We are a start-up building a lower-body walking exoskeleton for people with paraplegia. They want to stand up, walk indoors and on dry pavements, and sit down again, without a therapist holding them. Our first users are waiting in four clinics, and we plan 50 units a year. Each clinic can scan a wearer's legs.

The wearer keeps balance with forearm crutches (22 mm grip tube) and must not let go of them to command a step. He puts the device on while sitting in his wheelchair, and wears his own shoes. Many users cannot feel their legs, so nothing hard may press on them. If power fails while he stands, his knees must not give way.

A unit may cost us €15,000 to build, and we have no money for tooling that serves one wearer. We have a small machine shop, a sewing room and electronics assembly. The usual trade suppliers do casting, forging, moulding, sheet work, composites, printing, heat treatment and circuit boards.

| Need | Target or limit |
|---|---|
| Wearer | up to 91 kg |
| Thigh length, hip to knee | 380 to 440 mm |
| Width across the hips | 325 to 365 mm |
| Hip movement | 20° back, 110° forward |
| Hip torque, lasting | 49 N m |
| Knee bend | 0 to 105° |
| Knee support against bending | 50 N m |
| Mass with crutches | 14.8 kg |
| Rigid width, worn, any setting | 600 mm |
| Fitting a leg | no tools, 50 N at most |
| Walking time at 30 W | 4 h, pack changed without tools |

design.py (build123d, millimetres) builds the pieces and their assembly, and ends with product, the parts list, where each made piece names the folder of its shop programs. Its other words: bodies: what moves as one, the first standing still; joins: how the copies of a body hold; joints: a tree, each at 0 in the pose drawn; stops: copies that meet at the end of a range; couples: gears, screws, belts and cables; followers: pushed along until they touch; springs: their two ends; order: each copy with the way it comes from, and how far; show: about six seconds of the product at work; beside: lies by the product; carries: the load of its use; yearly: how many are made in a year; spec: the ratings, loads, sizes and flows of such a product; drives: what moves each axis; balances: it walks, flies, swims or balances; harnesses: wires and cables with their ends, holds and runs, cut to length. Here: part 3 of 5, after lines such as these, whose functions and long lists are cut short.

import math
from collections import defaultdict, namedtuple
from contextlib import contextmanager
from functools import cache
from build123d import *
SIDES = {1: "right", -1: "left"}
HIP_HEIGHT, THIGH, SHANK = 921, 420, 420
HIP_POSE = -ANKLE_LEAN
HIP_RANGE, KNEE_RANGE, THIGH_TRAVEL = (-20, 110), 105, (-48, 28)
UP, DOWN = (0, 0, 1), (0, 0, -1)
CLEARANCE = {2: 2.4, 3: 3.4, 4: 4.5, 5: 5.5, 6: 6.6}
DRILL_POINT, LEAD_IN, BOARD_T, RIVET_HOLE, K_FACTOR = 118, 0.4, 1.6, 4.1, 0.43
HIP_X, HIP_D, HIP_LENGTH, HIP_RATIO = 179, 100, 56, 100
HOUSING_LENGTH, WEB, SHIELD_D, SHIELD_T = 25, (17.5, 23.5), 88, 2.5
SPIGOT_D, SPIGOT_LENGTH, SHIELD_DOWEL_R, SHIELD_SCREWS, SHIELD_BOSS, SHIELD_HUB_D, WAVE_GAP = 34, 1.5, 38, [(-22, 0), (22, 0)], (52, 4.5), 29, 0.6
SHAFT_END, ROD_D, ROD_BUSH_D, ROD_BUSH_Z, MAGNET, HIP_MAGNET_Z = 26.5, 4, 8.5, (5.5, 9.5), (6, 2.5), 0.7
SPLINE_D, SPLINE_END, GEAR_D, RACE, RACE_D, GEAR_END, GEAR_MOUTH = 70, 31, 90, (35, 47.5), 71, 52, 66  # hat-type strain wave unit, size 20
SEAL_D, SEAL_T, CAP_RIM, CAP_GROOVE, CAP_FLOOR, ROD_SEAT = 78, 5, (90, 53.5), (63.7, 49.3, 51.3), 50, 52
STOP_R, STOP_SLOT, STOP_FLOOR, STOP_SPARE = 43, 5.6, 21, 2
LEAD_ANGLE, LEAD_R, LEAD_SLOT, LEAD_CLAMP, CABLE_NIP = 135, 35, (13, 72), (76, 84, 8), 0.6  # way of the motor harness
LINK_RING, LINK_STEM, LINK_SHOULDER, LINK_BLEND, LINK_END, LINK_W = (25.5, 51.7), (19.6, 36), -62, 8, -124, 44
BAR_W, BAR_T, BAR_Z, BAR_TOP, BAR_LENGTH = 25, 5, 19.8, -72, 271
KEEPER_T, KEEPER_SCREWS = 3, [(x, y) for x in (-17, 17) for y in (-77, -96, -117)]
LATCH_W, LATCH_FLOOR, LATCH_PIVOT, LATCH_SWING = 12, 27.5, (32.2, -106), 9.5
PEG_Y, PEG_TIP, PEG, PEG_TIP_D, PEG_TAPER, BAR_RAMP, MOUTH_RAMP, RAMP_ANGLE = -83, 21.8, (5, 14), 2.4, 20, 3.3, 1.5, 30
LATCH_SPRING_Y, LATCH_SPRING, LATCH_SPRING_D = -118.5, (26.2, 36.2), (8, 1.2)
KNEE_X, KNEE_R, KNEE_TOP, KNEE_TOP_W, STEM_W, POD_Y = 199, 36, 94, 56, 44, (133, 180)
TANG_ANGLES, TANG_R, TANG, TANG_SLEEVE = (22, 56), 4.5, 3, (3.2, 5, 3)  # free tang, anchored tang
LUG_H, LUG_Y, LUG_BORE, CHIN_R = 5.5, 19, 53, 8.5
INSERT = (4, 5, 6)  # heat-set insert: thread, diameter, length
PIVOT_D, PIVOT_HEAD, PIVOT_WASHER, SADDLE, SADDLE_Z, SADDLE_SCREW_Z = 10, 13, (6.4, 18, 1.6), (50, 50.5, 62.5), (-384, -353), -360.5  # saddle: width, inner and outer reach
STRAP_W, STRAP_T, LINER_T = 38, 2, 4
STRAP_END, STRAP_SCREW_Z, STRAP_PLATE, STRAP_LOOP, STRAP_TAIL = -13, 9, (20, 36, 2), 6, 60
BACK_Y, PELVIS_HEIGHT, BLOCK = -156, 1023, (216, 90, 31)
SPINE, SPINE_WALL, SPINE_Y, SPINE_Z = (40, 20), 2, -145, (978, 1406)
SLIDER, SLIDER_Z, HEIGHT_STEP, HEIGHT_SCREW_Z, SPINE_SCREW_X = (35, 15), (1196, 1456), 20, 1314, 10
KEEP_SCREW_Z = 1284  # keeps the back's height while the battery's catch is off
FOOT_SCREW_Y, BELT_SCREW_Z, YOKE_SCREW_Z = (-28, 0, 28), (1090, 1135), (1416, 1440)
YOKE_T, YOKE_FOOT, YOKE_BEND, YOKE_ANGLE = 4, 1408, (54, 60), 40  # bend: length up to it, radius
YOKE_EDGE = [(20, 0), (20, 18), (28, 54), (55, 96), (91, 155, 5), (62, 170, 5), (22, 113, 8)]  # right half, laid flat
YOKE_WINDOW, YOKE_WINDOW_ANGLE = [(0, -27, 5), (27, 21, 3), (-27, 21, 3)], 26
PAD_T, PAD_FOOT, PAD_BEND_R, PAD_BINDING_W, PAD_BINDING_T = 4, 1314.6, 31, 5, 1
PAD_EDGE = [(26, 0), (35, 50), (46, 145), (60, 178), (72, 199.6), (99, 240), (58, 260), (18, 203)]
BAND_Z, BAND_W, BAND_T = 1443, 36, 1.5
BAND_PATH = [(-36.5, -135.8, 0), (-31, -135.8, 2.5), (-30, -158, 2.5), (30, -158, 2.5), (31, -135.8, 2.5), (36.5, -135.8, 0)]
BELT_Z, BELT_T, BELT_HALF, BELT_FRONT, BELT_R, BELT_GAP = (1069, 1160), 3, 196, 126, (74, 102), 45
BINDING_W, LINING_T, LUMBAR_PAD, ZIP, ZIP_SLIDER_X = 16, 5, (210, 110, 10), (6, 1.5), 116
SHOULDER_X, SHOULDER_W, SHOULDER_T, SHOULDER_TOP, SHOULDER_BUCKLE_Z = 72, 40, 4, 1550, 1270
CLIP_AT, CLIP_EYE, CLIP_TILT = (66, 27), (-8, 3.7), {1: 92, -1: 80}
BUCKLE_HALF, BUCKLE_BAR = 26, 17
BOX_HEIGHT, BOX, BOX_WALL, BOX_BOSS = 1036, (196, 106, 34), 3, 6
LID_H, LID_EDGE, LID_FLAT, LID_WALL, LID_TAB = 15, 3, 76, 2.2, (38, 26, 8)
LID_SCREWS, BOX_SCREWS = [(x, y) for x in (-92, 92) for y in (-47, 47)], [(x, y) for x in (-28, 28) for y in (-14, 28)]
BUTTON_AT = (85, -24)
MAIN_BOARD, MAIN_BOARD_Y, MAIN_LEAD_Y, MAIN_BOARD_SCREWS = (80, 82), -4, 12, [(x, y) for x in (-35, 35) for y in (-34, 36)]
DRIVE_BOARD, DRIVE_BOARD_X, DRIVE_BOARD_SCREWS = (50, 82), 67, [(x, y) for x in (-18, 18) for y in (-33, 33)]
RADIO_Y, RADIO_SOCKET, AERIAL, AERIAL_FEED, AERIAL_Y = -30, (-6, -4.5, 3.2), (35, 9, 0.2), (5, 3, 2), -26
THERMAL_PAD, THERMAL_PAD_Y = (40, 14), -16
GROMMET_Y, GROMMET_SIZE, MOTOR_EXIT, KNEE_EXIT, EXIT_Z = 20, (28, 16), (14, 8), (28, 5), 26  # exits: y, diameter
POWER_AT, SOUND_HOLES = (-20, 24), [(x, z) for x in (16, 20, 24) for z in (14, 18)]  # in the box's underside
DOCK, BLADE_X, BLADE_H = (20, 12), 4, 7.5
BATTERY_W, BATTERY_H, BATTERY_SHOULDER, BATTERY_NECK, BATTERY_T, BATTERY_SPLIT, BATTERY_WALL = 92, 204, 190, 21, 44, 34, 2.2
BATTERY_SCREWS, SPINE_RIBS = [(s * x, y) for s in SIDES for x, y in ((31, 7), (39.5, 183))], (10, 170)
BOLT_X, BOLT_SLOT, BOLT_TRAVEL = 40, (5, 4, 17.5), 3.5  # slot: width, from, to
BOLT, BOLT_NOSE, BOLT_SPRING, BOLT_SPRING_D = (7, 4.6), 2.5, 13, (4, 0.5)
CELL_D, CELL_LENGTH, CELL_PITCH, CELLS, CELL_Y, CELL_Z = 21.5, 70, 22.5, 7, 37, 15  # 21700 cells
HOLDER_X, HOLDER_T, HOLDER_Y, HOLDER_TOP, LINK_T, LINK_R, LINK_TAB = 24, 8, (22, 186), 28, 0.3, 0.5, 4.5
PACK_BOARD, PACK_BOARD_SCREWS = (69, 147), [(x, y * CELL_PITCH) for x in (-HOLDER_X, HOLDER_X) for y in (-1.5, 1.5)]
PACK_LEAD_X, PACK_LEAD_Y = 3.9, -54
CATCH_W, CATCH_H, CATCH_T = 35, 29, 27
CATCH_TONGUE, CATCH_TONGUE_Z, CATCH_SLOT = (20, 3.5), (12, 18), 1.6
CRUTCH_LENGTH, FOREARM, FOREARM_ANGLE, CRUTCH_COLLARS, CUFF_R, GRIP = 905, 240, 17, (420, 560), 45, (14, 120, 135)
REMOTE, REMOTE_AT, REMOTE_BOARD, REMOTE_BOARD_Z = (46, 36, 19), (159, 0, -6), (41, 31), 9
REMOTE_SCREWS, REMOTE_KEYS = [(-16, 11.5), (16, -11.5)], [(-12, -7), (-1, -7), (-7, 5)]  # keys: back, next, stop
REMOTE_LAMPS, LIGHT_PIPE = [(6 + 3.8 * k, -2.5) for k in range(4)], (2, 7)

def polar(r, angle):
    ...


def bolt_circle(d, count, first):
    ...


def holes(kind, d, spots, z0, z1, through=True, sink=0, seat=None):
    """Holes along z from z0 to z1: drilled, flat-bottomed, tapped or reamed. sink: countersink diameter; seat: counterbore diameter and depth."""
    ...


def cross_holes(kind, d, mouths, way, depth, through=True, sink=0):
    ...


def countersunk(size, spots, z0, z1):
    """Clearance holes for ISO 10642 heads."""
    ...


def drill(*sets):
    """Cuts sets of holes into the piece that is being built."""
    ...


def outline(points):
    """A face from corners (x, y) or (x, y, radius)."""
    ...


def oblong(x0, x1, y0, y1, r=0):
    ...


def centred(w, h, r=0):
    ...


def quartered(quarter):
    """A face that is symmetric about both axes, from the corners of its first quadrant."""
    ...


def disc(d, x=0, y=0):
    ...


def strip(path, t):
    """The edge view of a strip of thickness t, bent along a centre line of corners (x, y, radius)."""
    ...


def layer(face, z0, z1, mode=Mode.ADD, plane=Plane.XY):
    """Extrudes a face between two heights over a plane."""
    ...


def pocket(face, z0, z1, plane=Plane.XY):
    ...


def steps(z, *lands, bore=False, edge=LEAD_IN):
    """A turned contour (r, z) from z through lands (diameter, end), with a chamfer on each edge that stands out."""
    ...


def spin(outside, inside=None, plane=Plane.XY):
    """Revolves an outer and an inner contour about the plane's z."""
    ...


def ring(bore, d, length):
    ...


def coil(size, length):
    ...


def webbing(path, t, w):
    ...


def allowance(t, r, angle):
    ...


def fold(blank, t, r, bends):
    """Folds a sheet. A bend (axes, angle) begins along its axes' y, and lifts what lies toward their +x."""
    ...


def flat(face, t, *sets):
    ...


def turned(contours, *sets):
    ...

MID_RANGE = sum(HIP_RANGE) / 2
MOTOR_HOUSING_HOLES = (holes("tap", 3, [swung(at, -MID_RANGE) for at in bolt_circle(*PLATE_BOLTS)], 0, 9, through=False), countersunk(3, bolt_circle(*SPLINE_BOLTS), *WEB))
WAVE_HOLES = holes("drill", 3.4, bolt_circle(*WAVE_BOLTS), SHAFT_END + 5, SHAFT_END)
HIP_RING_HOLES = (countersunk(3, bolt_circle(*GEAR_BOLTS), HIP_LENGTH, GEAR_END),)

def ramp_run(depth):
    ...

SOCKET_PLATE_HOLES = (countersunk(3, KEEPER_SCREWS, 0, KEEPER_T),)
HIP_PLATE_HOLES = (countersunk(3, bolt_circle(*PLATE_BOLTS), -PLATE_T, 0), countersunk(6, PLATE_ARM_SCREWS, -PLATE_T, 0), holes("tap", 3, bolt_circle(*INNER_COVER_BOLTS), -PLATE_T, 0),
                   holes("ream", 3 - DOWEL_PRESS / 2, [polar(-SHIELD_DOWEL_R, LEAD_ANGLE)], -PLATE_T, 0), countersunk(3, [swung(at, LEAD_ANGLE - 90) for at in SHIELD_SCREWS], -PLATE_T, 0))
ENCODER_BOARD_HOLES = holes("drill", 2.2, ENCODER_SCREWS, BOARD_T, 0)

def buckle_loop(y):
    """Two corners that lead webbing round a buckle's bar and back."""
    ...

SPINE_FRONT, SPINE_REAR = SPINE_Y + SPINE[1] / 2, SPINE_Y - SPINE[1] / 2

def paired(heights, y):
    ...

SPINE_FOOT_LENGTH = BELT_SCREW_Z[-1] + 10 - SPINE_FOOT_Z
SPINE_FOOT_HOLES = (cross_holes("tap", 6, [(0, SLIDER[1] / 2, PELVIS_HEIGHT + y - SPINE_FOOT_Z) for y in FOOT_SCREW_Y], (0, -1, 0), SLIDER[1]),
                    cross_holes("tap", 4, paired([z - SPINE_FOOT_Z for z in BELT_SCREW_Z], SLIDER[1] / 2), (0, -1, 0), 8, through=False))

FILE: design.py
def make_spine_foot():
    """Fills the tube's lower end, and takes the screws of pelvic block and belt."""
    return flat(centred(*SLIDER), SPINE_FOOT_LENGTH, *SPINE_FOOT_HOLES)


SLIDER_HOLES = (cross_holes("tap", 4, paired([z - SLIDER_Z[0] for z in (*range(HEIGHT_SCREW_Z, SLIDER_Z[0] + 30, -HEIGHT_STEP), *YOKE_SCREW_Z)], -SLIDER[1] / 2), (0, 1, 0), SLIDER[1]),
                cross_holes("tap", 3, [(0, -SLIDER[1] / 2, z - SLIDER_Z[0]) for z in range(KEEP_SCREW_Z, SLIDER_Z[0], -HEIGHT_STEP)], (0, 1, 0), 9, through=False))


def make_spine_slider():
    """Its rows of holes set the back's height."""
    return flat(centred(*SLIDER), SLIDER_Z[1] - SLIDER_Z[0], *SLIDER_HOLES)


def bend_plane(start, r, angle):
    """Axes of a sheet that stands along y and is rolled forward by an angle from start on."""
    c, s = polar(1, angle)
    return Plane((0, start + r * s, r * (c - 1)), (1, 0, 0), (0, s, c))


def fork_face(edge, w=None):
    """The face between an edge and its mirror image, or a border w wide along that edge."""
    return outline(edge + [(x - w if w else -x, *rest) for x, *rest in edge[::-1]])


def rolled_fork(edge, t, r, w=None):
    """A Y of sheet, or its border, rolled forward between two corners of its edge."""
    k = next(i for i in range(len(edge)) if abs(edge[i + 1][1] - edge[i][1] - r * math.radians(YOKE_ANGLE)) < 0.5)
    (x0, start), (x1, end) = edge[k:k + 2]
    layer(fork_face(edge[:k + 1], w), -t / 2, t / 2)
    loft([bend_plane(start, r, YOKE_ANGLE * i / 6) * Plane.XZ.location * oblong(x - w if w else -x, x, -t / 2, t / 2) for i in range(7) for x in [x0 + (x1 - x0) * i / 6]])
    layer(fork_face([(x, y - end, *rest) for x, y, *rest in edge[k + 1:]], w), -t / 2, t / 2, plane=bend_plane(start, r, YOKE_ANGLE))


YOKE_HOLES = (countersunk(4, [(x, z - YOKE_FOOT) for x, _, z in paired(YOKE_SCREW_Z, 0)], YOKE_T / 2, -YOKE_T / 2),)


def make_yoke():
    with BuildPart() as p:
        rolled_fork(YOKE_EDGE, YOKE_T, YOKE_BEND[1])
        fanned = lambda h: outline(YOKE_WINDOW).transform_geometry(Matrix([[1, 0, 0, 0], [0, 1 + h / YOKE_BEND[1], 0, 0], [0, 0, 1, h]]))
        loft([bend_plane(*YOKE_BEND, YOKE_WINDOW_ANGLE) * fanned(h) for h in (-12, 6)], ruled=True, mode=Mode.SUBTRACT)
        drill(*YOKE_HOLES)
    return p.part


def make_back_pad():
    with BuildPart() as p:
        rolled_fork(PAD_EDGE, PAD_T, PAD_BEND_R)
    return p.part


PAD_BINDING_R = PAD_BEND_R + (PAD_T + PAD_BINDING_T) / 2


def binding_edge(side):
    """The pad's side edge, laid flat at the binding's radius."""
    return [(side * x, y + (k > 3) * (PAD_BINDING_R - PAD_BEND_R) * math.radians(YOKE_ANGLE)) for k, (x, y) in enumerate(PAD_EDGE[:6])]

def make_pad_binding(side=1):
    """Tape sewn along the back pad's side."""
    with BuildPart() as p:
        rolled_fork(binding_edge(side), PAD_BINDING_T, PAD_BINDING_R, side * PAD_BINDING_W)
    return p.part


def make_yoke_band():
    """Ties the back pad to the spine, and so carries the pull of the shoulder straps."""
    return webbing(BAND_PATH, BAND_T, BAND_W)


def belt_path(off=0, end=BELT_GAP):
    """The belt's centre line, or one that lies off it outward."""
    x, rear, front = BELT_HALF + off, SPINE_FRONT + BELT_T / 2 - off, BELT_FRONT + off
    half = [(end, front, 0), (x, front, BELT_R[1] + off), (x, rear, BELT_R[0] + off)]
    return half + [(-x, y, r) for x, y, r in half[::-1]]


BELT_HOLES = cross_holes("drill", CLEARANCE[4], paired([z - sum(BELT_Z) / 2 for z in BELT_SCREW_Z], SPINE_FRONT + BELT_T), (0, -1, 0), BELT_T)


def make_waist_belt():
    with BuildPart() as p:
        layer(strip(belt_path(), BELT_T), (BELT_Z[0] - BELT_Z[1]) / 2, (BELT_Z[1] - BELT_Z[0]) / 2)
        drill(BELT_HOLES)
    return p.part


BINDING_PATH = belt_path((BELT_T + STRAP_T) / 2, BELT_HALF - BELT_R[1] - 2.5)[:3] + [(SPINE[0] / 2 + 1, SPINE_FRONT - STRAP_T / 2, 0)]
LINING_PATH = belt_path(-(BELT_T + LINING_T) / 2)[:3] + [(SPINE[0] / 2 + 1, SPINE_FRONT + BELT_T + LINING_T / 2, 0)]
ZIP_OFF = BELT_T / 2 + STRAP_T + ZIP[1] / 2
ZIP_Y = SPINE_FRONT + BELT_T / 2 - ZIP_OFF
ZIP_PATH = [(BELT_HALF + ZIP_OFF, 0, 0), belt_path(ZIP_OFF)[2], (SPINE[0] / 2 + 1, ZIP_Y, 0)]
BELT_PLATE_HOLES = (holes("drill", CLEARANCE[4], [(x, z) for x, _, z in BELT_HOLES.at], 0, 1.5),)


def make_belt_binding():
    return webbing(BINDING_PATH, STRAP_T, BINDING_W)


def make_belt_zip():
    """Closes the belt's washable cover."""
    return webbing(ZIP_PATH, *ZIP[::-1])


def make_zip_slider():
    with BuildPart() as p:
        layer(centred(11, ZIP[0] + 3, 2), 0, 3)
        layer(oblong(-20, 0, -3, 3, 2), 3, 4.2)
        pocket(centred(11, ZIP[0]), 0, ZIP[1])
    return p.part


def make_belt_lining():
    return webbing(LINING_PATH, LINING_T, BELT_Z[1] - BELT_Z[0])


def make_belt_plate():
    return flat(centred(SPINE[0], 70, 6), 1.5, *BELT_PLATE_HOLES)


def make_lumbar_pad():
    return flat(centred(*LUMBAR_PAD[:2], 25), LUMBAR_PAD[2])


FRONT_WEB_Y = BELT_FRONT + (BELT_T + STRAP_T) / 2


def shoulder_path():
    """From under the tip of the back pad over the shoulder and down the chest: (y, z)."""
    tip = bend_plane(PAD_EDGE[3][1], PAD_BEND_R, YOKE_ANGLE).from_local_coords((0, 12, -(PAD_T + SHOULDER_T) / 2))
    y, z = SPINE_FRONT + PAD_T / 2 - tip.Z, PAD_FOOT + tip.Y
    return [(y, z, 0), (y + (SHOULDER_TOP - z) * math.tan(math.radians(YOKE_ANGLE)), SHOULDER_TOP, 20), (45, SHOULDER_TOP - 6, 90), (FRONT_WEB_Y, 1400, 150), (FRONT_WEB_Y, SHOULDER_BUCKLE_Z + BUCKLE_BAR, 0)]


def make_shoulder_strap():
    return webbing(shoulder_path(), SHOULDER_T, SHOULDER_W)


def tab_path(length):
    return [(length, 0, 0), *buckle_loop(0), (BUCKLE_BAR + STRAP_TAIL, STRAP_LOOP, 0)]


FRONT_STRAP_PATH, BELT_TAB_PATH = tab_path(SHOULDER_BUCKLE_Z - BELT_Z[1] + 18), tab_path(BELT_HALF - BELT_R[1] - 3)


def make_front_strap():
    return webbing(FRONT_STRAP_PATH, STRAP_T, STRAP_W)


def make_belt_tab():
    return webbing(BELT_TAB_PATH, STRAP_T, STRAP_W)


# ======== Controller box ========
MAIN_POSTS = [(x, y + MAIN_BOARD_Y) for x, y in MAIN_BOARD_SCREWS]
BOARD_POSTS = MAIN_POSTS + [(x + s * DRIVE_BOARD_X, y) for s in SIDES for x, y in DRIVE_BOARD_SCREWS]
CONTROLLER_BOX_HOLES = (holes("tap", 3, LID_SCREWS, BOX[2], BOX[2] - 8, through=False), holes("tap", 3, BOARD_POSTS, 0, BOX_BOSS),
                        countersunk(4, [(x, y + PELVIS_HEIGHT - BOX_HEIGHT) for x, y in BOX_SCREWS], BOX_WALL, 0),
                        *[cross_holes("drill", d, [(x, -BOX[1] / 2, z) for x, z in spots], (0, 1, 0), BOX_WALL) for d, spots in ((12.2, [POWER_AT]), (2, SOUND_HOLES))])


def box_room(less=0):
    """The room inside the box, round the four corner posts."""
    x, y, post = BOX[0] / 2 - BOX_WALL - less, BOX[1] / 2 - BOX_WALL - less, 13
    return quartered([(x, y - post, 6), (x - post, y, 6)])


def make_controller_box():
    """Carries the boards and takes the drives' heat."""
    w, h, t = BOX
    with BuildPart() as p:
        layer(centred(w, h, 5), 0, t)
        pocket(box_room(), BOX_BOSS, t)
        x, y = (v - 4 for v in max(BOARD_POSTS))
        pocket(quartered([(w / 2 - BOX_WALL, y, 4.5), (x, y, 4), (x, h / 2 - BOX_WALL, 4.5)]), BOX_WALL, BOX_BOSS)
        with Locations(*[(x, y, BOX_WALL) for x, y in BOARD_POSTS]):
            Cylinder(2.9, BOX_BOSS - BOX_WALL, align=(Align.CENTER, Align.CENTER, Align.MIN))
        pocket(Pos(0, GROMMET_Y) * centred(w, GROMMET_SIZE[0]), t - GROMMET_SIZE[1], t)
        pocket(oblong(-DOCK[0] / 2 - 0.1, DOCK[0] / 2 + 0.1, 0, h), t - DOCK[1], t)
        drill(*CONTROLLER_BOX_HOLES)
    return p.part


LID_SLOPE = math.degrees(math.atan((LID_H - LID_EDGE) / (BOX[0] / 2 - LID_FLAT)))
BUTTON_SEAT = Pos(*BUTTON_AT, LID_H - (BUTTON_AT[0] - LID_FLAT) * math.tan(math.radians(LID_SLOPE))) * Rot(0, LID_SLOPE, 0)
LID_HOLES = holes("drill", CLEARANCE[3], LID_SCREWS, LID_H, 0, seat=(6.4, LID_H - LID_EDGE))


def make_controller_lid():
    x, y, (root, tip, drop) = BOX[0] / 2, BOX[1] / 2, LID_TAB
    roof = lambda less: outline([(-x, -3), (x, -3), (x, LID_EDGE - less), (LID_FLAT, LID_H - less, 10), (-LID_FLAT, LID_H - less, 10), (-x, LID_EDGE - less)])
    with BuildPart() as room:
        layer(box_room(1.8), -2, LID_H)
        layer(roof(LID_WALL), -2 * y, 2 * y, Mode.INTERSECT, Plane.XZ)
    with BuildPart() as p:
        layer(outline([(x, y, 5), (-x, y, 5), (-x, -y, 5), (-root, -y, 8), (-tip, -y - drop, 8), (tip, -y - drop, 8), (root, -y, 8), (x, -y, 5)]), 0, LID_H)
        chamfer(p.edges().group_by(Axis.Z)[-1], 1.5)
        layer(roof(0), -2 * y, 2 * y, Mode.INTERSECT, Plane.XZ)
        layer(box_room(0.3), -1.5, 0)
        pocket(Pos(0, GROMMET_Y) * centred(2 * x, GROMMET_SIZE[0] + 6), -2, 0)
        pocket(oblong(-DOCK[0], DOCK[0], 0, y), -2, 0)
        add(room.part, mode=Mode.SUBTRACT)
        pocket(disc(12.2), -14, 2, Plane(BUTTON_SEAT))
        for s in SIDES:
            pocket(Pos(s * BOLT_X, y) * centred(BOLT[0] + 1.2, 2 * BOLT_NOSE + 1), 0, BOLT[1] + 0.5)
        drill(LID_HOLES)
    return p.part


def make_aerial():
    """Stuck under the nylon lid's roof, above the box's rim and 23 mm or more from its walls, so that it also radiates sideways, round the wearer."""
    with BuildPart() as p:
        layer(centred(*AERIAL[:2], 1), -AERIAL[2], 0)
        layer(centred(*AERIAL_FEED[:2], 1), -AERIAL_FEED[2], 0)
    return p.part


def make_push_button():
    return turned((steps(-17, (10, -9), (12, 0), (17, 1.8), (11, 2.6)), None))


def make_cable_grommet():
    """Split rubber block; it slides into the notch in the end of the box, and the lid squeezes it onto the cables."""
    w, h = GROMMET_SIZE
    with BuildPart() as p:
        layer(centred(BOX_WALL, w), -h, 0.1 * h)
        for s in SIDES:
            layer(Pos(s * (BOX_WALL / 2 + 0.75), 0) * centred(1.5, w + 4), -h - 2, 0)
        for y, d in (MOTOR_EXIT, KNEE_EXIT):
            pocket(disc(d, y - GROMMET_Y, EXIT_Z - BOX[2]), -5, 5, Plane.YZ)
    return p.part


def make_battery_plug():
    """The dead half of the battery's connector, with the two blades; its groove sits in the notch in the top of the box."""
    w, h = DOCK
    with BuildPart() as p:
        layer(oblong(-w / 2, w / 2, -9, 1), -h, 0)
        layer(oblong(-w / 2 - 3, w / 2 + 3, -BOX_WALL - 2, -BOX_WALL - 0.05), -h - 2, 0)
        layer(oblong(-w / 2 - 3, w / 2 + 3, 0.05, 1.2), -h - 2, 0)
        for s in SIDES:
            layer(oblong(0, BLADE_H, 1 - h, -3, 1), s * BLADE_X - 0.5, s * BLADE_X + 0.5, plane=Plane.YZ)
    return p.part


def make_battery_socket():
    """The live half, sunk in the pack: its contacts lie in two slots 1 wide, which are flared toward the blades."""
    w, h = DOCK
    slot = [(1.5, -h), (0.5, 2 - h), (0.5, -2)]
    with BuildPart() as p:
        layer(oblong(-w / 2, w / 2, 1.5, 13), -h, 0)
        layer(oblong(-w / 2 - 3, w / 2 + 3, 3.1, 5.1), -h, 0)
        for s in SIDES:
            pocket(Pos(s * BLADE_X, 0) * outline(slot + [(-x, z) for x, z in slot[::-1]]), -BLADE_H - 0.7, 0, Plane.XZ)
    return p.part


MAIN_BOARD_HOLES = holes("drill", 3.2, MAIN_BOARD_SCREWS, BOARD_T, 0)
DRIVE_BOARD_HOLES = holes("drill", 3.2, DRIVE_BOARD_SCREWS, BOARD_T, 0)


def lead_holes(y):
    return holes("drill", 2.5, [(s * PACK_LEAD_X, y) for s in SIDES], BOARD_T, 0)


def make_main_board():
    return flat(centred(*MAIN_BOARD, 2), BOARD_T, MAIN_BOARD_HOLES, lead_holes(MAIN_LEAD_Y))


def make_drive_board():
    return flat(centred(*DRIVE_BOARD, 5), BOARD_T, DRIVE_BOARD_HOLES)


def make_thermal_pad():
    return flat(centred(*THERMAL_PAD), BOX_BOSS - BOX_WALL + 0.5)


# ======== Battery ========
BATTERY_HOLES = holes("drill", 3.2, BATTERY_SCREWS, 0, BATTERY_SPLIT, seat=(6, BATTERY_SPLIT - 3))


def battery_outline(less=0):
    x, top = BATTERY_W / 2 - less, BATTERY_H - less
    half = [(x, less, 5 - less), (x, BATTERY_SHOULDER - less / 2, 8 - less), (BATTERY_NECK, top, 8 - less)]
    return outline(half + [(-a, b, r) for a, b, r in half[::-1]])


def funnel(half, end):
    """A groove (x, z) that is open and flared toward the front of the case."""
    side = [(half + 1.5, 0), (half, 5), (half, end)]
    return outline(side + [(-x, z) for x, z in side[::-1]])


def make_battery_case():
    """Slides forward between box and catch: the plug's flange and the catch's tongue guide it before the blades meet, and its ribs and pads seat on the spine."""
    (w, h), (low, high), flank = DOCK, SPINE_RIBS, SPINE[0] / 2 + 0.3
    with BuildPart() as p:
        layer(battery_outline(), 0, BATTERY_SPLIT)
        chamfer(p.edges().group_by(Axis.Z)[0], 1)
        pocket(battery_outline(BATTERY_WALL), BATTERY_WALL, BATTERY_SPLIT)
        for x, y in BATTERY_SCREWS:
            layer(Pos(x + math.copysign(0.5, x), y - 0.5) * centred(9, 10, 2), 1, BATTERY_SPLIT)
        for s in SIDES:
            layer(oblong(s * BOLT_X - 4.5, s * BOLT_X + 4.5, 1.5, BOLT_TOP + BOLT_SPRING, 2), BATTERY_SPLIT - 3, BATTERY_SPLIT)
            layer(oblong(s * HOLDER_X - 6, s * HOLDER_X + 6, HOLDER_Y[0] - 2, HOLDER_Y[0] + 3), 1, HOLDER_TOP - 2)
            layer(oblong(s * HOLDER_X - 6, s * HOLDER_X + 6, HOLDER_Y[1] - 3, HOLDER_Y[1] + 2), 1, HOLDER_TOP - 2)
            pocket(oblong(s * HOLDER_X - HOLDER_T / 2 - 0.15, s * HOLDER_X + HOLDER_T / 2 + 0.15, HOLDER_Y[0] - 0.15, HOLDER_Y[1] + 0.15), BATTERY_WALL, HOLDER_TOP)
            layer(outline([(s * (flank + x), z) for x, z in ((0, 0), (0, -5), (1.5, -8), (3, -8), (3, 0))]), -high, -low, plane=Plane.XZ)
        for y in (low, high - 12):
            layer(oblong(-flank, flank, y, y + 12), BACK_Y - SPINE_REAR, 0)
        layer(oblong(-w / 2 - 6, w / 2 + 6, 1, BLADE_H + 3.5), 1, BATTERY_SPLIT)
        pocket(oblong(-w / 2 - 0.15, w / 2 + 0.15, 0, BLADE_H + 4), BATTERY_SPLIT - h, BATTERY_SPLIT)
        pocket(oblong(-w / 2 - 3.3, w / 2 + 3.3, 3, 5.2), BATTERY_SPLIT - h, BATTERY_SPLIT)
        pocket(funnel(w / 2 + 3.3, BATTERY_SPLIT), -1.5, 0, Plane.XZ)
        pocket(funnel(BLADE_X + 2.5, BATTERY_SPLIT), -BLADE_H - 1, 0, Plane.XZ)
        (wide, deep), end = CATCH_TONGUE, CATCH_TONGUE_Z[1] + BACK_Y - SPINE_REAR
        layer(oblong(-wide / 2 - 4, wide / 2 + 4, BATTERY_H - deep - 3, BATTERY_H - 1), 1, end + 3)
        pocket(funnel(wide / 2 + 0.5, end + 0.5), -BATTERY_H, deep + 0.5 - BATTERY_H, Plane.XZ)
        drill(BATTERY_HOLES)
    return p.part


BOLT_TOP, BOLT_Z = BOLT_SLOT[2] - BOLT_TRAVEL, BATTERY_SPLIT + 0.2 + BOLT[1] / 2


def make_battery_lid():
    with BuildPart() as p:
        layer(battery_outline(), BATTERY_SPLIT, BATTERY_T)
        fillet(p.edges().group_by(Axis.Z)[-1], 4)
        pocket(outline([(BATTERY_SHOULDER - 3, BATTERY_T), (BATTERY_H, BATTERY_SPLIT + 1.5), (BATTERY_H + 1, BATTERY_T + 1)]), -BATTERY_W, BATTERY_W, Plane.YZ)
        pocket(oblong(3 - BATTERY_W / 2, BATTERY_W / 2 - 3, 29, 178, 3), BATTERY_SPLIT, BATTERY_T - BATTERY_WALL)
        pocket(oblong(-33, 33, 14, 40, 3), BATTERY_SPLIT, BATTERY_T - BATTERY_WALL)
        for x in (-BOLT_X, BOLT_X):
            pocket(oblong(x - BOLT_SLOT[0] / 2, x + BOLT_SLOT[0] / 2, *BOLT_SLOT[1:]), BATTERY_SPLIT, BATTERY_T)
            pocket(oblong(x - BOLT[0] / 2 - 0.2, x + BOLT[0] / 2 + 0.2, 0, BOLT_TOP + BOLT_SPRING), BATTERY_SPLIT, BATTERY_SPLIT + BOLT[1] + 0.4)
        drill(holes("flat", 2.3, BATTERY_SCREWS, BATTERY_SPLIT, BATTERY_SPLIT + 7.5))
    return p.part


def make_battery_latch():
    """A sprung bolt that drops into the controller's lid as the pack is pushed home; a thumb lifts each of the two with 9 N."""
    (w, t), tab = BOLT, BOLT_SLOT[0] / 2 - 0.3
    with BuildPart() as p:
        layer(outline([(0, -t / 2), (BOLT_TOP, -t / 2), (BOLT_TOP, t / 2), (-BOLT_NOSE, t / 2), (-BOLT_NOSE, ramp_run(BOLT_NOSE) - t / 2)]), -w / 2, w / 2, plane=Plane.YZ)
        layer(outline([(BOLT_SLOT[1], 0), (BOLT_TOP, 0), (BOLT_TOP, 9, 1), (BOLT_TOP - 3, 9, 1), (BOLT_TOP - 4, 5.5, 2), (BOLT_SLOT[1], 5.5)]), -tab, tab, plane=Plane.YZ)
    return p.part


def make_battery_latch_spring():
    return coil(BOLT_SPRING_D, BOLT_SPRING)


CELL_ROW = [CELL_Y + k * CELL_PITCH for k in range(CELLS)]
PACK_BOARD_Y = CELL_ROW[CELLS // 2]
PACK_BOARD_HOLES = holes("drill", 2.4, PACK_BOARD_SCREWS, BOARD_T, 0)


def make_cell_holder():
    """Spaces the cells and carries the protection board; the lid bears on its two horns."""
    y0, y1 = HOLDER_Y
    with BuildPart() as p:
        layer(outline([(y0, BATTERY_WALL), (y1, BATTERY_WALL), (y1, BATTERY_SPLIT), (y1 - 6, BATTERY_SPLIT), (y1 - 6, HOLDER_TOP), (y0 + 6, HOLDER_TOP),
                       (y0 + 6, BATTERY_T - BATTERY_WALL), (y0, BATTERY_T - BATTERY_WALL)]), -HOLDER_T / 2, HOLDER_T / 2, plane=Plane.YZ)
        drill(cross_holes("drill", CELL_D + 0.3, [(HOLDER_T / 2, y, CELL_Z) for y in CELL_ROW], (-1, 0, 0), HOLDER_T),
              holes("flat", 1.7, sorted({(0, PACK_BOARD_Y + y) for _, y in PACK_BOARD_SCREWS}), HOLDER_TOP, HOLDER_TOP - 5.6))
    return p.part


def make_cell():
    return turned((steps(-CELL_LENGTH / 2, (CELL_D, CELL_LENGTH / 2 - 0.5), (10, CELL_LENGTH / 2), edge=0.2), None))


def make_cell_insulator():
    return ring(11, CELL_D - 0.5, 0.4)


LINK_FOLD = HOLDER_TOP + BOARD_T - LINK_R - CELL_Z
LINK_BENDS = [(Pos(0, LINK_FOLD) * Rot(0, 0, 90), 90)]
CELL_STRIPS = {"Cell link": (CELL_PITCH + 8, 3), "Pack terminal": (12, 8)}  # length, width of the tab


def cell_strip_blank(name):
    length, tab = CELL_STRIPS[name]
    half = [(length / 2, -4, 2), (length / 2, 4, 1), (tab / 2, 4, 0.5), (tab / 2, LINK_FOLD + allowance(LINK_T, LINK_R, 90) + LINK_TAB, 1)]
    return outline(half + [(-x, y, r) for x, y, r in half[::-1]])


def cell_strip(name):
    """Spot-welded to the cells; its tab is folded over the board's edge and soldered flat on a land."""
    with BuildPart() as p:
        fold(cell_strip_blank(name), LINK_T, LINK_R, LINK_BENDS)
    return p.part


def make_cell_link():
    return cell_strip("Cell link")


def make_pack_terminal():
    return cell_strip("Pack terminal")


def make_protection_board():
    return flat(centred(*PACK_BOARD, 2), BOARD_T, PACK_BOARD_HOLES, lead_holes(PACK_LEAD_Y))


BATTERY_TOP = BOX_HEIGHT + BOX[1] / 2 + BATTERY_H + 0.3
CATCH_HOLES = holes("drill", CLEARANCE[4], [(s * SPINE_SCREW_X, HEIGHT_SCREW_Z - BATTERY_TOP) for s in SIDES], CATCH_T, 0, seat=(7.6, CATCH_T - 5))


def make_battery_catch():
    """The wedge under which the battery slides in; it stays on the spine, and its slots take up the case's length."""
    with BuildPart() as p:
        layer(outline([(0, 0), (CATCH_H, 0), (CATCH_H, 8, 3), (6, CATCH_T, 3), (0, CATCH_T)]), -CATCH_W / 2, CATCH_W / 2, plane=Plane.YZ)
        chamfer(p.faces().sort_by(Axis.X)[0].edges() + p.faces().sort_by(Axis.X)[-1].edges(), 1.2)
        layer(oblong(-CATCH_TONGUE[0] / 2, CATCH_TONGUE[0] / 2, -CATCH_TONGUE[1], 2, 1), *CATCH_TONGUE_Z)
        for x, y, _ in CATCH_HOLES.at:
            for d, deep in ((CATCH_HOLES.d, CATCH_T), CATCH_HOLES.seat):
                with BuildSketch(Plane((x, y, CATCH_T))):
                    SlotCenterToCenter(CATCH_SLOT, d, rotation=90)
                extrude(amount=-deep, mode=Mode.SUBTRACT)
    return p.part


# ======== Crutches and their button unit ========
FOREARM_AXES = Plane(Pos(0, 0, CRUTCH_LENGTH) * Rot(0, -FOREARM_ANGLE, 0))
GRIP_AXES = Plane((0, 0, CRUTCH_LENGTH), (0, 1, 0), (1, 0, 0))


def make_crutch():
    low, high = CRUTCH_COLLARS
    with BuildPart() as p:
        spin(steps(20, (19, low - 14), (26, low + 10), (22, high - 6), (27, high + 6), (22, CRUTCH_LENGTH - 30), (27, CRUTCH_LENGTH + 22), edge=1))
        spin(steps(0, (24, 95), (28, 107), (22, 160), (19, FOREARM - 26), (25, FOREARM - 8), edge=1), plane=FOREARM_AXES)
        spin(steps(-17, (20, GRIP[0]), (22, GRIP[2]), edge=0), plane=GRIP_AXES)
        with Locations(FOREARM_AXES.offset(FOREARM)):
            Sphere(19)
        with BuildSketch(FOREARM_AXES.offset(FOREARM - 22)):
            with Locations((CUFF_R + 14, 0)):
                Circle(CUFF_R + 3)
                Circle(CUFF_R, mode=Mode.SUBTRACT)
            with Locations((2 * CUFF_R + 14, 0)):
                Rectangle(30, 36, mode=Mode.SUBTRACT)
        extrude(amount=44)
        drill(*[cross_holes("flat", 6, [(0, s * 12, z) for z in range(high + 30, CRUTCH_LENGTH - 100, 25)], (0, -s, 0), 3) for s in SIDES])
        spin(steps(-14, (5.6, 14), edge=1.2), plane=Plane((0, 0, high + 80), z_dir=(0, 1, 0)))  # the spring button that sets its length
        drill(*[cross_holes("flat", 5, [FOREARM_AXES.from_local_coords((0, s * 12, z)) for z in (120, 135, 150)], (0, -s, 0), 3) for s in SIDES])
        cuff_pivot = Plane(FOREARM_AXES.offset(FOREARM).origin, z_dir=(0, 1, 0))
        spin(steps(-20, (10, 20), edge=0.8), plane=cuff_pivot)
        for s in SIDES:
            pocket(outline(bolt_circle(4.6, 6, 0)), *sorted((s * 18, s * 20)), cuff_pivot)
    return p.part


def make_crutch_tip():
    return turned(([(0, 0), (8, 0.5), (18, 3.5), (20, 7), (20, 15), (18, 17), (14, 45), (15, 46), (15, 52), (12, 55)], [(0, 20), (9.2, 20), (9.2, 55)]))


def make_crutch_grip():
    return turned((steps(GRIP[0] + 2, (32, GRIP[1]), edge=3), steps(GRIP[0] + 2, (21.4, GRIP[1]), bore=True, edge=0)))


def make_crutch_reflector():
    return turned((steps(-20, (19, -17), edge=1), None))


REMOTE_BOARD_HOLES = holes("drill", 2.4, REMOTE_SCREWS, BOARD_T, 0)
REMOTE_LID_HOLES = holes("drill", 2.4, REMOTE_SCREWS, REMOTE[2], REMOTE_BOARD_Z, seat=(4.6, 5.4))
REMOTE_SLEEVE = (GRIP[1] - REMOTE_AT[0], GRIP[2] - REMOTE_AT[0])
REMOTE_CLAMP = (sum(REMOTE_SLEEVE) / 2 - 1.5, 5, -REMOTE_AT[2] - 17)


def make_remote_case():
    """Its slit sleeve is clamped on the end of the grip."""
    (w, h, t), (x0, x1), axis = REMOTE, REMOTE_SLEEVE, -REMOTE_AT[2]
    with BuildPart() as p:
        layer(centred(w, h, 5), 0, t - 2)
        fillet(p.edges().group_by(Axis.Z)[0], 2)
        layer(disc(28, 0, axis), x0, -w / 2, plane=Plane.YZ)
        layer(oblong(-8.5, 5, axis - 21, axis, 2), x0, x1 - 3, plane=Plane.YZ)
        pocket(disc(22.1, 0, axis), x0, x1, Plane.YZ)
        pocket(oblong(-0.6, 0.6, axis - 22, axis), x0, x1 - 1, Plane.YZ)
        pocket(centred(w - 4, h - 4, 3), 2, t)
        for at in REMOTE_SCREWS:
            layer(disc(5.5, *at), 1, REMOTE_BOARD_Z)
        drill(holes("flat", 1.7, REMOTE_SCREWS, REMOTE_BOARD_Z, 2), cross_holes("drill", 3.1, [REMOTE_CLAMP], (0, -1, 0), 5), cross_holes("drill", 2.3, [REMOTE_CLAMP], (0, -1, 0), 14))
    return p.part


def make_remote_lid():
    w, h, t = REMOTE
    with BuildPart() as p:
        layer(centred(w - 0.4, h, 5), t - 2, t)
        chamfer(p.edges().group_by(Axis.Z)[-1], 0.8)
        for at in REMOTE_SCREWS:
            layer(disc(7, *at), REMOTE_BOARD_Z + BOARD_T, t - 1)
        drill(REMOTE_LID_HOLES, holes("drill", 8.4, REMOTE_KEYS, t, t - 2), holes("drill", LIGHT_PIPE[0] + 0.1, REMOTE_LAMPS, t, t - 2))
    return p.part


def make_tactile_switch():
    with BuildPart() as p:
        layer(centred(6, 6), 0, 3.5)
        spin(steps(0, (3.5, 5), (7.5, 10.5)))
    return p.part


def make_light_pipe():
    return flat(disc(LIGHT_PIPE[0]), LIGHT_PIPE[1])


def make_remote_board():
    return flat(centred(*REMOTE_BOARD, 3), BOARD_T, REMOTE_BOARD_HOLES)


def make_cable_clip():
    """P-clip for the knee cable, which runs along x."""
    with BuildPart() as p:
        layer(disc(KNEE_EXIT[1] + 2.4, *CLIP_EYE), -4, 4, plane=Plane.YZ)
        layer(oblong(-4, 4, CLIP_EYE[0], 4), 0, 1.5)
        pocket(disc(KNEE_EXIT[1], *CLIP_EYE), -4, 4, Plane.YZ)
        pocket(disc(3.2), 0, 2)
    return p.part


# ======== Standard parts ========
HEADS = {"ISO4762": {2: (3.8, 2), 3: (5.5, 3), 4: (7, 4), 5: (8.5, 5), 6: (10, 6)}, "ISO7380": {3: (5.7, 1.65), 4: (7.6, 2.2), 5: (9.5, 2.75), 6: (10.5, 3.3)}, "TAPPING": {2.2: (4.2, 1.8), 2.9: (5.5, 2.4)}}


def make_screw(standard, d, length):
    r, tip = d / 2, 0.8 * d if standard == "TAPPING" else 0.12 * d
    shank = [(0.2 * r if standard == "TAPPING" else r - tip, -length), (r, tip - length)]
    across, high = HEADS.get(standard, {}).get(d, (2.24 * d, 0))
    head = {"ISO4026": [(r, 0)], "ISO10642": [(r, r - across / 2), (across / 2, 0)], "ISO4762": [(r, 0), (across / 2, 0), (across / 2, 0.9 * high), (0.45 * across, high)]}.get(
        standard, [(r, 0), (across / 2, 0), (across / 2, 0.2 * high), (0.4 * across, 0.65 * high), (0.25 * across, high)])
    with BuildPart() as p:
        spin(shank + head)
        with BuildSketch(Plane.XY.offset(high)):
            RegularPolygon((0.4 if standard == "ISO4762" else 0.31) * d, 6, major_radius=False)
        extrude(amount=-0.35 * d, mode=Mode.SUBTRACT)
    return p.part


def make_rivet(d, grip):
    head = [(0.875 * d, 0), (0.7 * d, 0.35 * d), (0.3 * d, 0.57 * d)]
    return turned(([(r, -grip - z) for r, z in head[::-1]] + [(d / 2, -grip), (d / 2, 0)] + head, None))


def make_ankle_washer():
    return ring(*PIVOT_WASHER)


def make_insert():
    bore, d, length = INSERT
    return turned((steps(-length, (d, 0), edge=0), steps(-length, (bore, 0), bore=True, edge=0)))


def make_panel_nut(d):
    with BuildPart() as p:
        with BuildSketch():
            RegularPolygon(d / 2 + 1, 6, major_radius=False)
            Circle(d / 2, mode=Mode.SUBTRACT)
        extrude(amount=2)
    return p.part


def make_dowel(d, length):
    return turned((steps(0, (d, length), edge=0.3), None))


def make_encoder_magnet():
    return turned((steps(0, MAGNET, edge=0.15), None))


def make_inner_ring(bore, d, width):
    return turned((steps(0, (bore + 2.9, width), edge=0), steps(0, (bore, width), bore=True, edge=0.3)))


def make_outer_ring(bore, d, width):
    return turned((steps(0, (d, width), edge=0.3), steps(0, (d - 2.9, 0.3), (bore + 2.96, width - 0.3), (d - 2.9, width), bore=True, edge=0)))


def make_o_ring():
    with BuildPart() as p:
        Torus((CAP_GROOVE[0] + GEAR_MOUTH) / 4, 0.75)
    return p.part


def make_bumper(d):
    return flat(disc(d), LUG_H)


def make_tang_sleeve():
    return ring(*TANG_SLEEVE)


# ======== Places, bodies and order of assembly ========
class Frame:
    """The axes of one module; on the left side x is mirrored, so that both sides share their sizes."""

    def __init__(self, location, side=1):
        self.location, self.side = location, side

    def point(self, x=0, y=0, z=0):
        return [round(v, 3) for v in (self.location * Pos(self.side * x, y, z)).position]

    def way(self, x, y, z):
        return [round(v, 6) for v in (self.location * Pos(self.side * x, y, z)).position - self.location.position]

    def at(self, x=0, y=0, z=0, turn=0):
        return self.location * Pos(self.side * x, y, z) * Rot(0, 0, self.side * turn)

    def along(self, at, way):
        return Plane(self.point(*at), z_dir=self.way(*way)).location


def side_frame(base, side, x):
    return Frame(base * Plane((side * x, 0, 0), (0, side, 0), (side, 0, 0)).location, side)


def back_frame(y, z):
    return Frame(Pos(0, y, z) * Plane.XZ.location)


LEG = Pos(0, 0, HIP_HEIGHT) * Rot(HIP_POSE, 0, 0)
HIP = {s: side_frame(Pos(0, 0, HIP_HEIGHT), s, HIP_X) for s in SIDES}
LINK = {s: side_frame(LEG, s, HIP_X) for s in SIDES}
KNEE = {s: side_frame(LEG * Pos(0, 0, -THIGH), s, KNEE_X) for s in SIDES}
BRACE = {s: Frame(LEG * Pos(0, 0, -THIGH), s) for s in SIDES}
PELVIS, CONTROLLER, BATTERY = back_frame(BACK_Y + BLOCK[2], PELVIS_HEIGHT), back_frame(BACK_Y, BOX_HEIGHT), back_frame(BACK_Y, BOX_HEIGHT + BOX[1] / 2)
FRONT, REAR = (0, 1, 0), (0, -1, 0)

places, bodies, joins, open_steps = defaultdict(list), defaultdict(list, pelvis=[]), [], [[]]
joints, stops, couples, followers, springs, drives = [], [], [], [], [], []


def copy_of(name, body, place):
    places[name].append(place)
    bodies[body].append(f"{name}-{len(places[name])}")
    return bodies[body][-1]


def step(copies, way=None, travel=80, **more):
    open_steps[-1].append({"put": list(copies), **({"from": list(way), "travel": travel} if way else {}), **more})
    return copies


def put(name, body, place, way=None, travel=80, **more):
    return step([copy_of(name, body, place)], way, travel, **more)[0]


def fasten(name, body, frame, h, lift=0):
    """One screw or rivet in each hole of a set, its head lifted off the hole's mouth or seat."""
    out = -Vector(h.way)
    return step([copy_of(name, body, frame.along(Vector(at) + out * (lift - (h.seat[1] if h.seat else 0)), out)) for at in h.at], frame.way(*out), 35)


def bearing(number, inner_body, outer_body, place, way):
    return step([copy_of(f"Bearing {number} inner ring", inner_body, place), copy_of(f"Bearing {number} outer ring", outer_body, place)], way, 40)


def join(how, one, *others):
    joins.extend([one, other, how] for other in others)
    return one


@contextmanager
def group(name, way, travel=80, **more):
    open_steps.append([])
    yield
    inner = open_steps.pop()
    open_steps[-1].append({"group": name, "steps": inner})
    step(["@" + name], way, travel, **more)


def joint(name, kind, on, moves, at, axis, travel=None, **more):
    joints.append({"name": name, "type": kind, "on": on, "moves": moves, "at": at, "axis": axis, **({"range": list(travel)} if travel else {}), **more})

def assemble_hip(s):
    side, hip, leg = SIDES[s], HIP[s], LINK[s]
    output, rotor = f"{side} hip link", f"{side} hip rotor"
    outer, inner = hip.way(*UP), hip.way(*DOWN)
    link = put("Hip link", output, leg.at())
    join("press", put("Lip seal", output, leg.at(z=RACE[0] - SEAL_T), outer), link)
    join("press", put("Dowel 5x10", output, leg.at(0, -STOP_R, STOP_FLOOR + 0.5), inner), link)
    gear = step([copy_of("Circular spline", "pelvis", hip.at()), copy_of("Output bearing inner ring", "pelvis", hip.at()), copy_of("Output bearing outer ring", output, leg.at()),
                 copy_of("Flexspline", output, leg.at()), copy_of("Wave generator", rotor, hip.at())], outer)
    housing = put("Motor housing", "pelvis", hip.at(turn=MID_RANGE), inner)
    fasten("Countersunk screw M3x20", "pelvis", hip, MOTOR_HOUSING_HOLES[1])
    with group(rotor, inner):
        shaft = put("Rotor shaft", rotor, hip.at())
        magnets = join("glue", put("Rotor", rotor, hip.at(), inner), shaft)
        front, rear = bearing(6803, rotor, "pelvis", hip.at(z=WEB[0]), outer), bearing(6801, rotor, "pelvis", hip.at(z=SHIELD_T), inner)
        join("press", shaft, front[0], rear[0], put("Rod bush", rotor, hip.at(), inner))
    join("glue", front[1], housing)
    fasten("Cap screw M3x10", rotor, hip, WAVE_HOLES)
    put("Wave washer", "pelvis", hip.at(z=SHIELD_T - WAVE_GAP), inner)
    with group(f"{side} hip stator", inner):
        shield = put("End shield", "pelvis", hip.at(turn=LEAD_ANGLE - 90))
        stator = join("glue", put("Stator", "pelvis", hip.at(turn=LEAD_ANGLE - 90), outer), shield)
    with group(f"{side} hip cap", outer):
        cap = put("Hip cap", output, leg.at())
        put("O ring", output, leg.at(z=sum(CAP_GROOVE[1:]) / 2), inner)
    put("Hip ring", output, leg.at(), outer)
    fasten("Countersunk screw M3x30", output, leg, HIP_RING_HOLES[0])
    rod = join("glue", put("Encoder rod", output, leg.at(), inner), cap)  # thread lock, which also seals the cap
    join("glue", put("Encoder magnet", output, leg.at(z=HIP_MAGNET_Z), inner), rod)
    encoder = Frame(hip.at(z=-SPIGOT_LENGTH, turn=LEAD_ANGLE - 90) * Rot(0, 180, 0))
    put("Encoder board", "pelvis", encoder.at(), inner)
    fasten("Cap screw M2x5", "pelvis", encoder, ENCODER_BOARD_HOLES)
    with group(f"{side} hip plate", inner):
        plate = put(f"{side.title()} hip plate", "pelvis", hip.at())
        join("press", put("Dowel 3x8", "pelvis", hip.along((*polar(-SHIELD_DOWEL_R, LEAD_ANGLE), SHIELD_T - 0.5), DOWN), outer), plate)
    fasten("Countersunk screw M3x16", "pelvis", hip, HIP_PLATE_HOLES[0])
    fasten("Countersunk screw M3x12", "pelvis", hip, HIP_PLATE_HOLES[4])

    keeper = Frame(leg.at(z=LINK_STEM[0] - KEEPER_T))
    put("Socket plate", output, keeper.at(), inner, 30)
    fasten("Countersunk screw M3x10", output, keeper, SOCKET_PLATE_HOLES[0])

    joint(f"{side} hip", "hinge", "pelvis", output, hip.point(z=sum(RACE) / 2), [1, 0, 0], [end - HIP_POSE for end in HIP_RANGE])
    joint(rotor, "hinge", "pelvis", rotor, hip.point(z=WEB[0]), [1, 0, 0])
    couples.append({"follows": rotor, "drive": f"{side} hip", "ratio": -HIP_RATIO, "between": [gear[4], gear[3]], "unit": True})
    drives.append({"joint": f"{side} hip", "by": [stator, magnets], "rated": 49, "peak": 95, "speed": 126, "brake": False})  # 0.7 N m x 100 x 0.7
    return link


def assemble_coupling(s, link, bar):
    side, leg = SIDES[s], LINK[s]
    output, lever, outer, inner = f"{side} hip link", f"{side} latch", leg.way(*UP), leg.way(*DOWN)
    spring = put("Latch spring", output, leg.at(0, LATCH_SPRING_Y, LATCH_SPRING[0]), outer)
    with group(lever, outer):
        latch = put("Latch", lever, leg.at() * Plane((0, 0, 0), UP, (-1, 0, 0)).location)
        peg = join("press", put("Latch peg", lever, leg.at(0, PEG_Y, PEG_TIP), inner), latch)
    join("press", put("Dowel 4x40", output, leg.along((-20, *LATCH_PIVOT[::-1]), (1, 0, 0)), leg.way(1, 0, 0)), link)
    joint(lever, "hinge", output, lever, leg.point(0, *LATCH_PIVOT[::-1]), leg.way(s, 0, 0), (0, LATCH_SWING))
    joint(f"{side} leg coupling", "slide", output, f"{side} thigh bar", leg.point(0, LATCH_PIVOT[1], BAR_Z + BAR_T / 2), leg.way(0, -1, 0), (0, BAR_TOP - LINK_END + 3),
          comes_out=True, lifted=True, after={lever: LATCH_SWING}, holds_by=[peg, bar])
    springs.append({"copy": spring, "from": [output, leg.point(0, LATCH_SPRING_Y, LATCH_SPRING[0])], "to": [lever, leg.point(0, LATCH_SPRING_Y, LATCH_SPRING[1])]})
    stops.extend([{"joint": f"{side} leg coupling", "at": 0, "between": [bar, link]}, {"joint": lever, "at": LATCH_SWING, "between": [latch, bar]}])
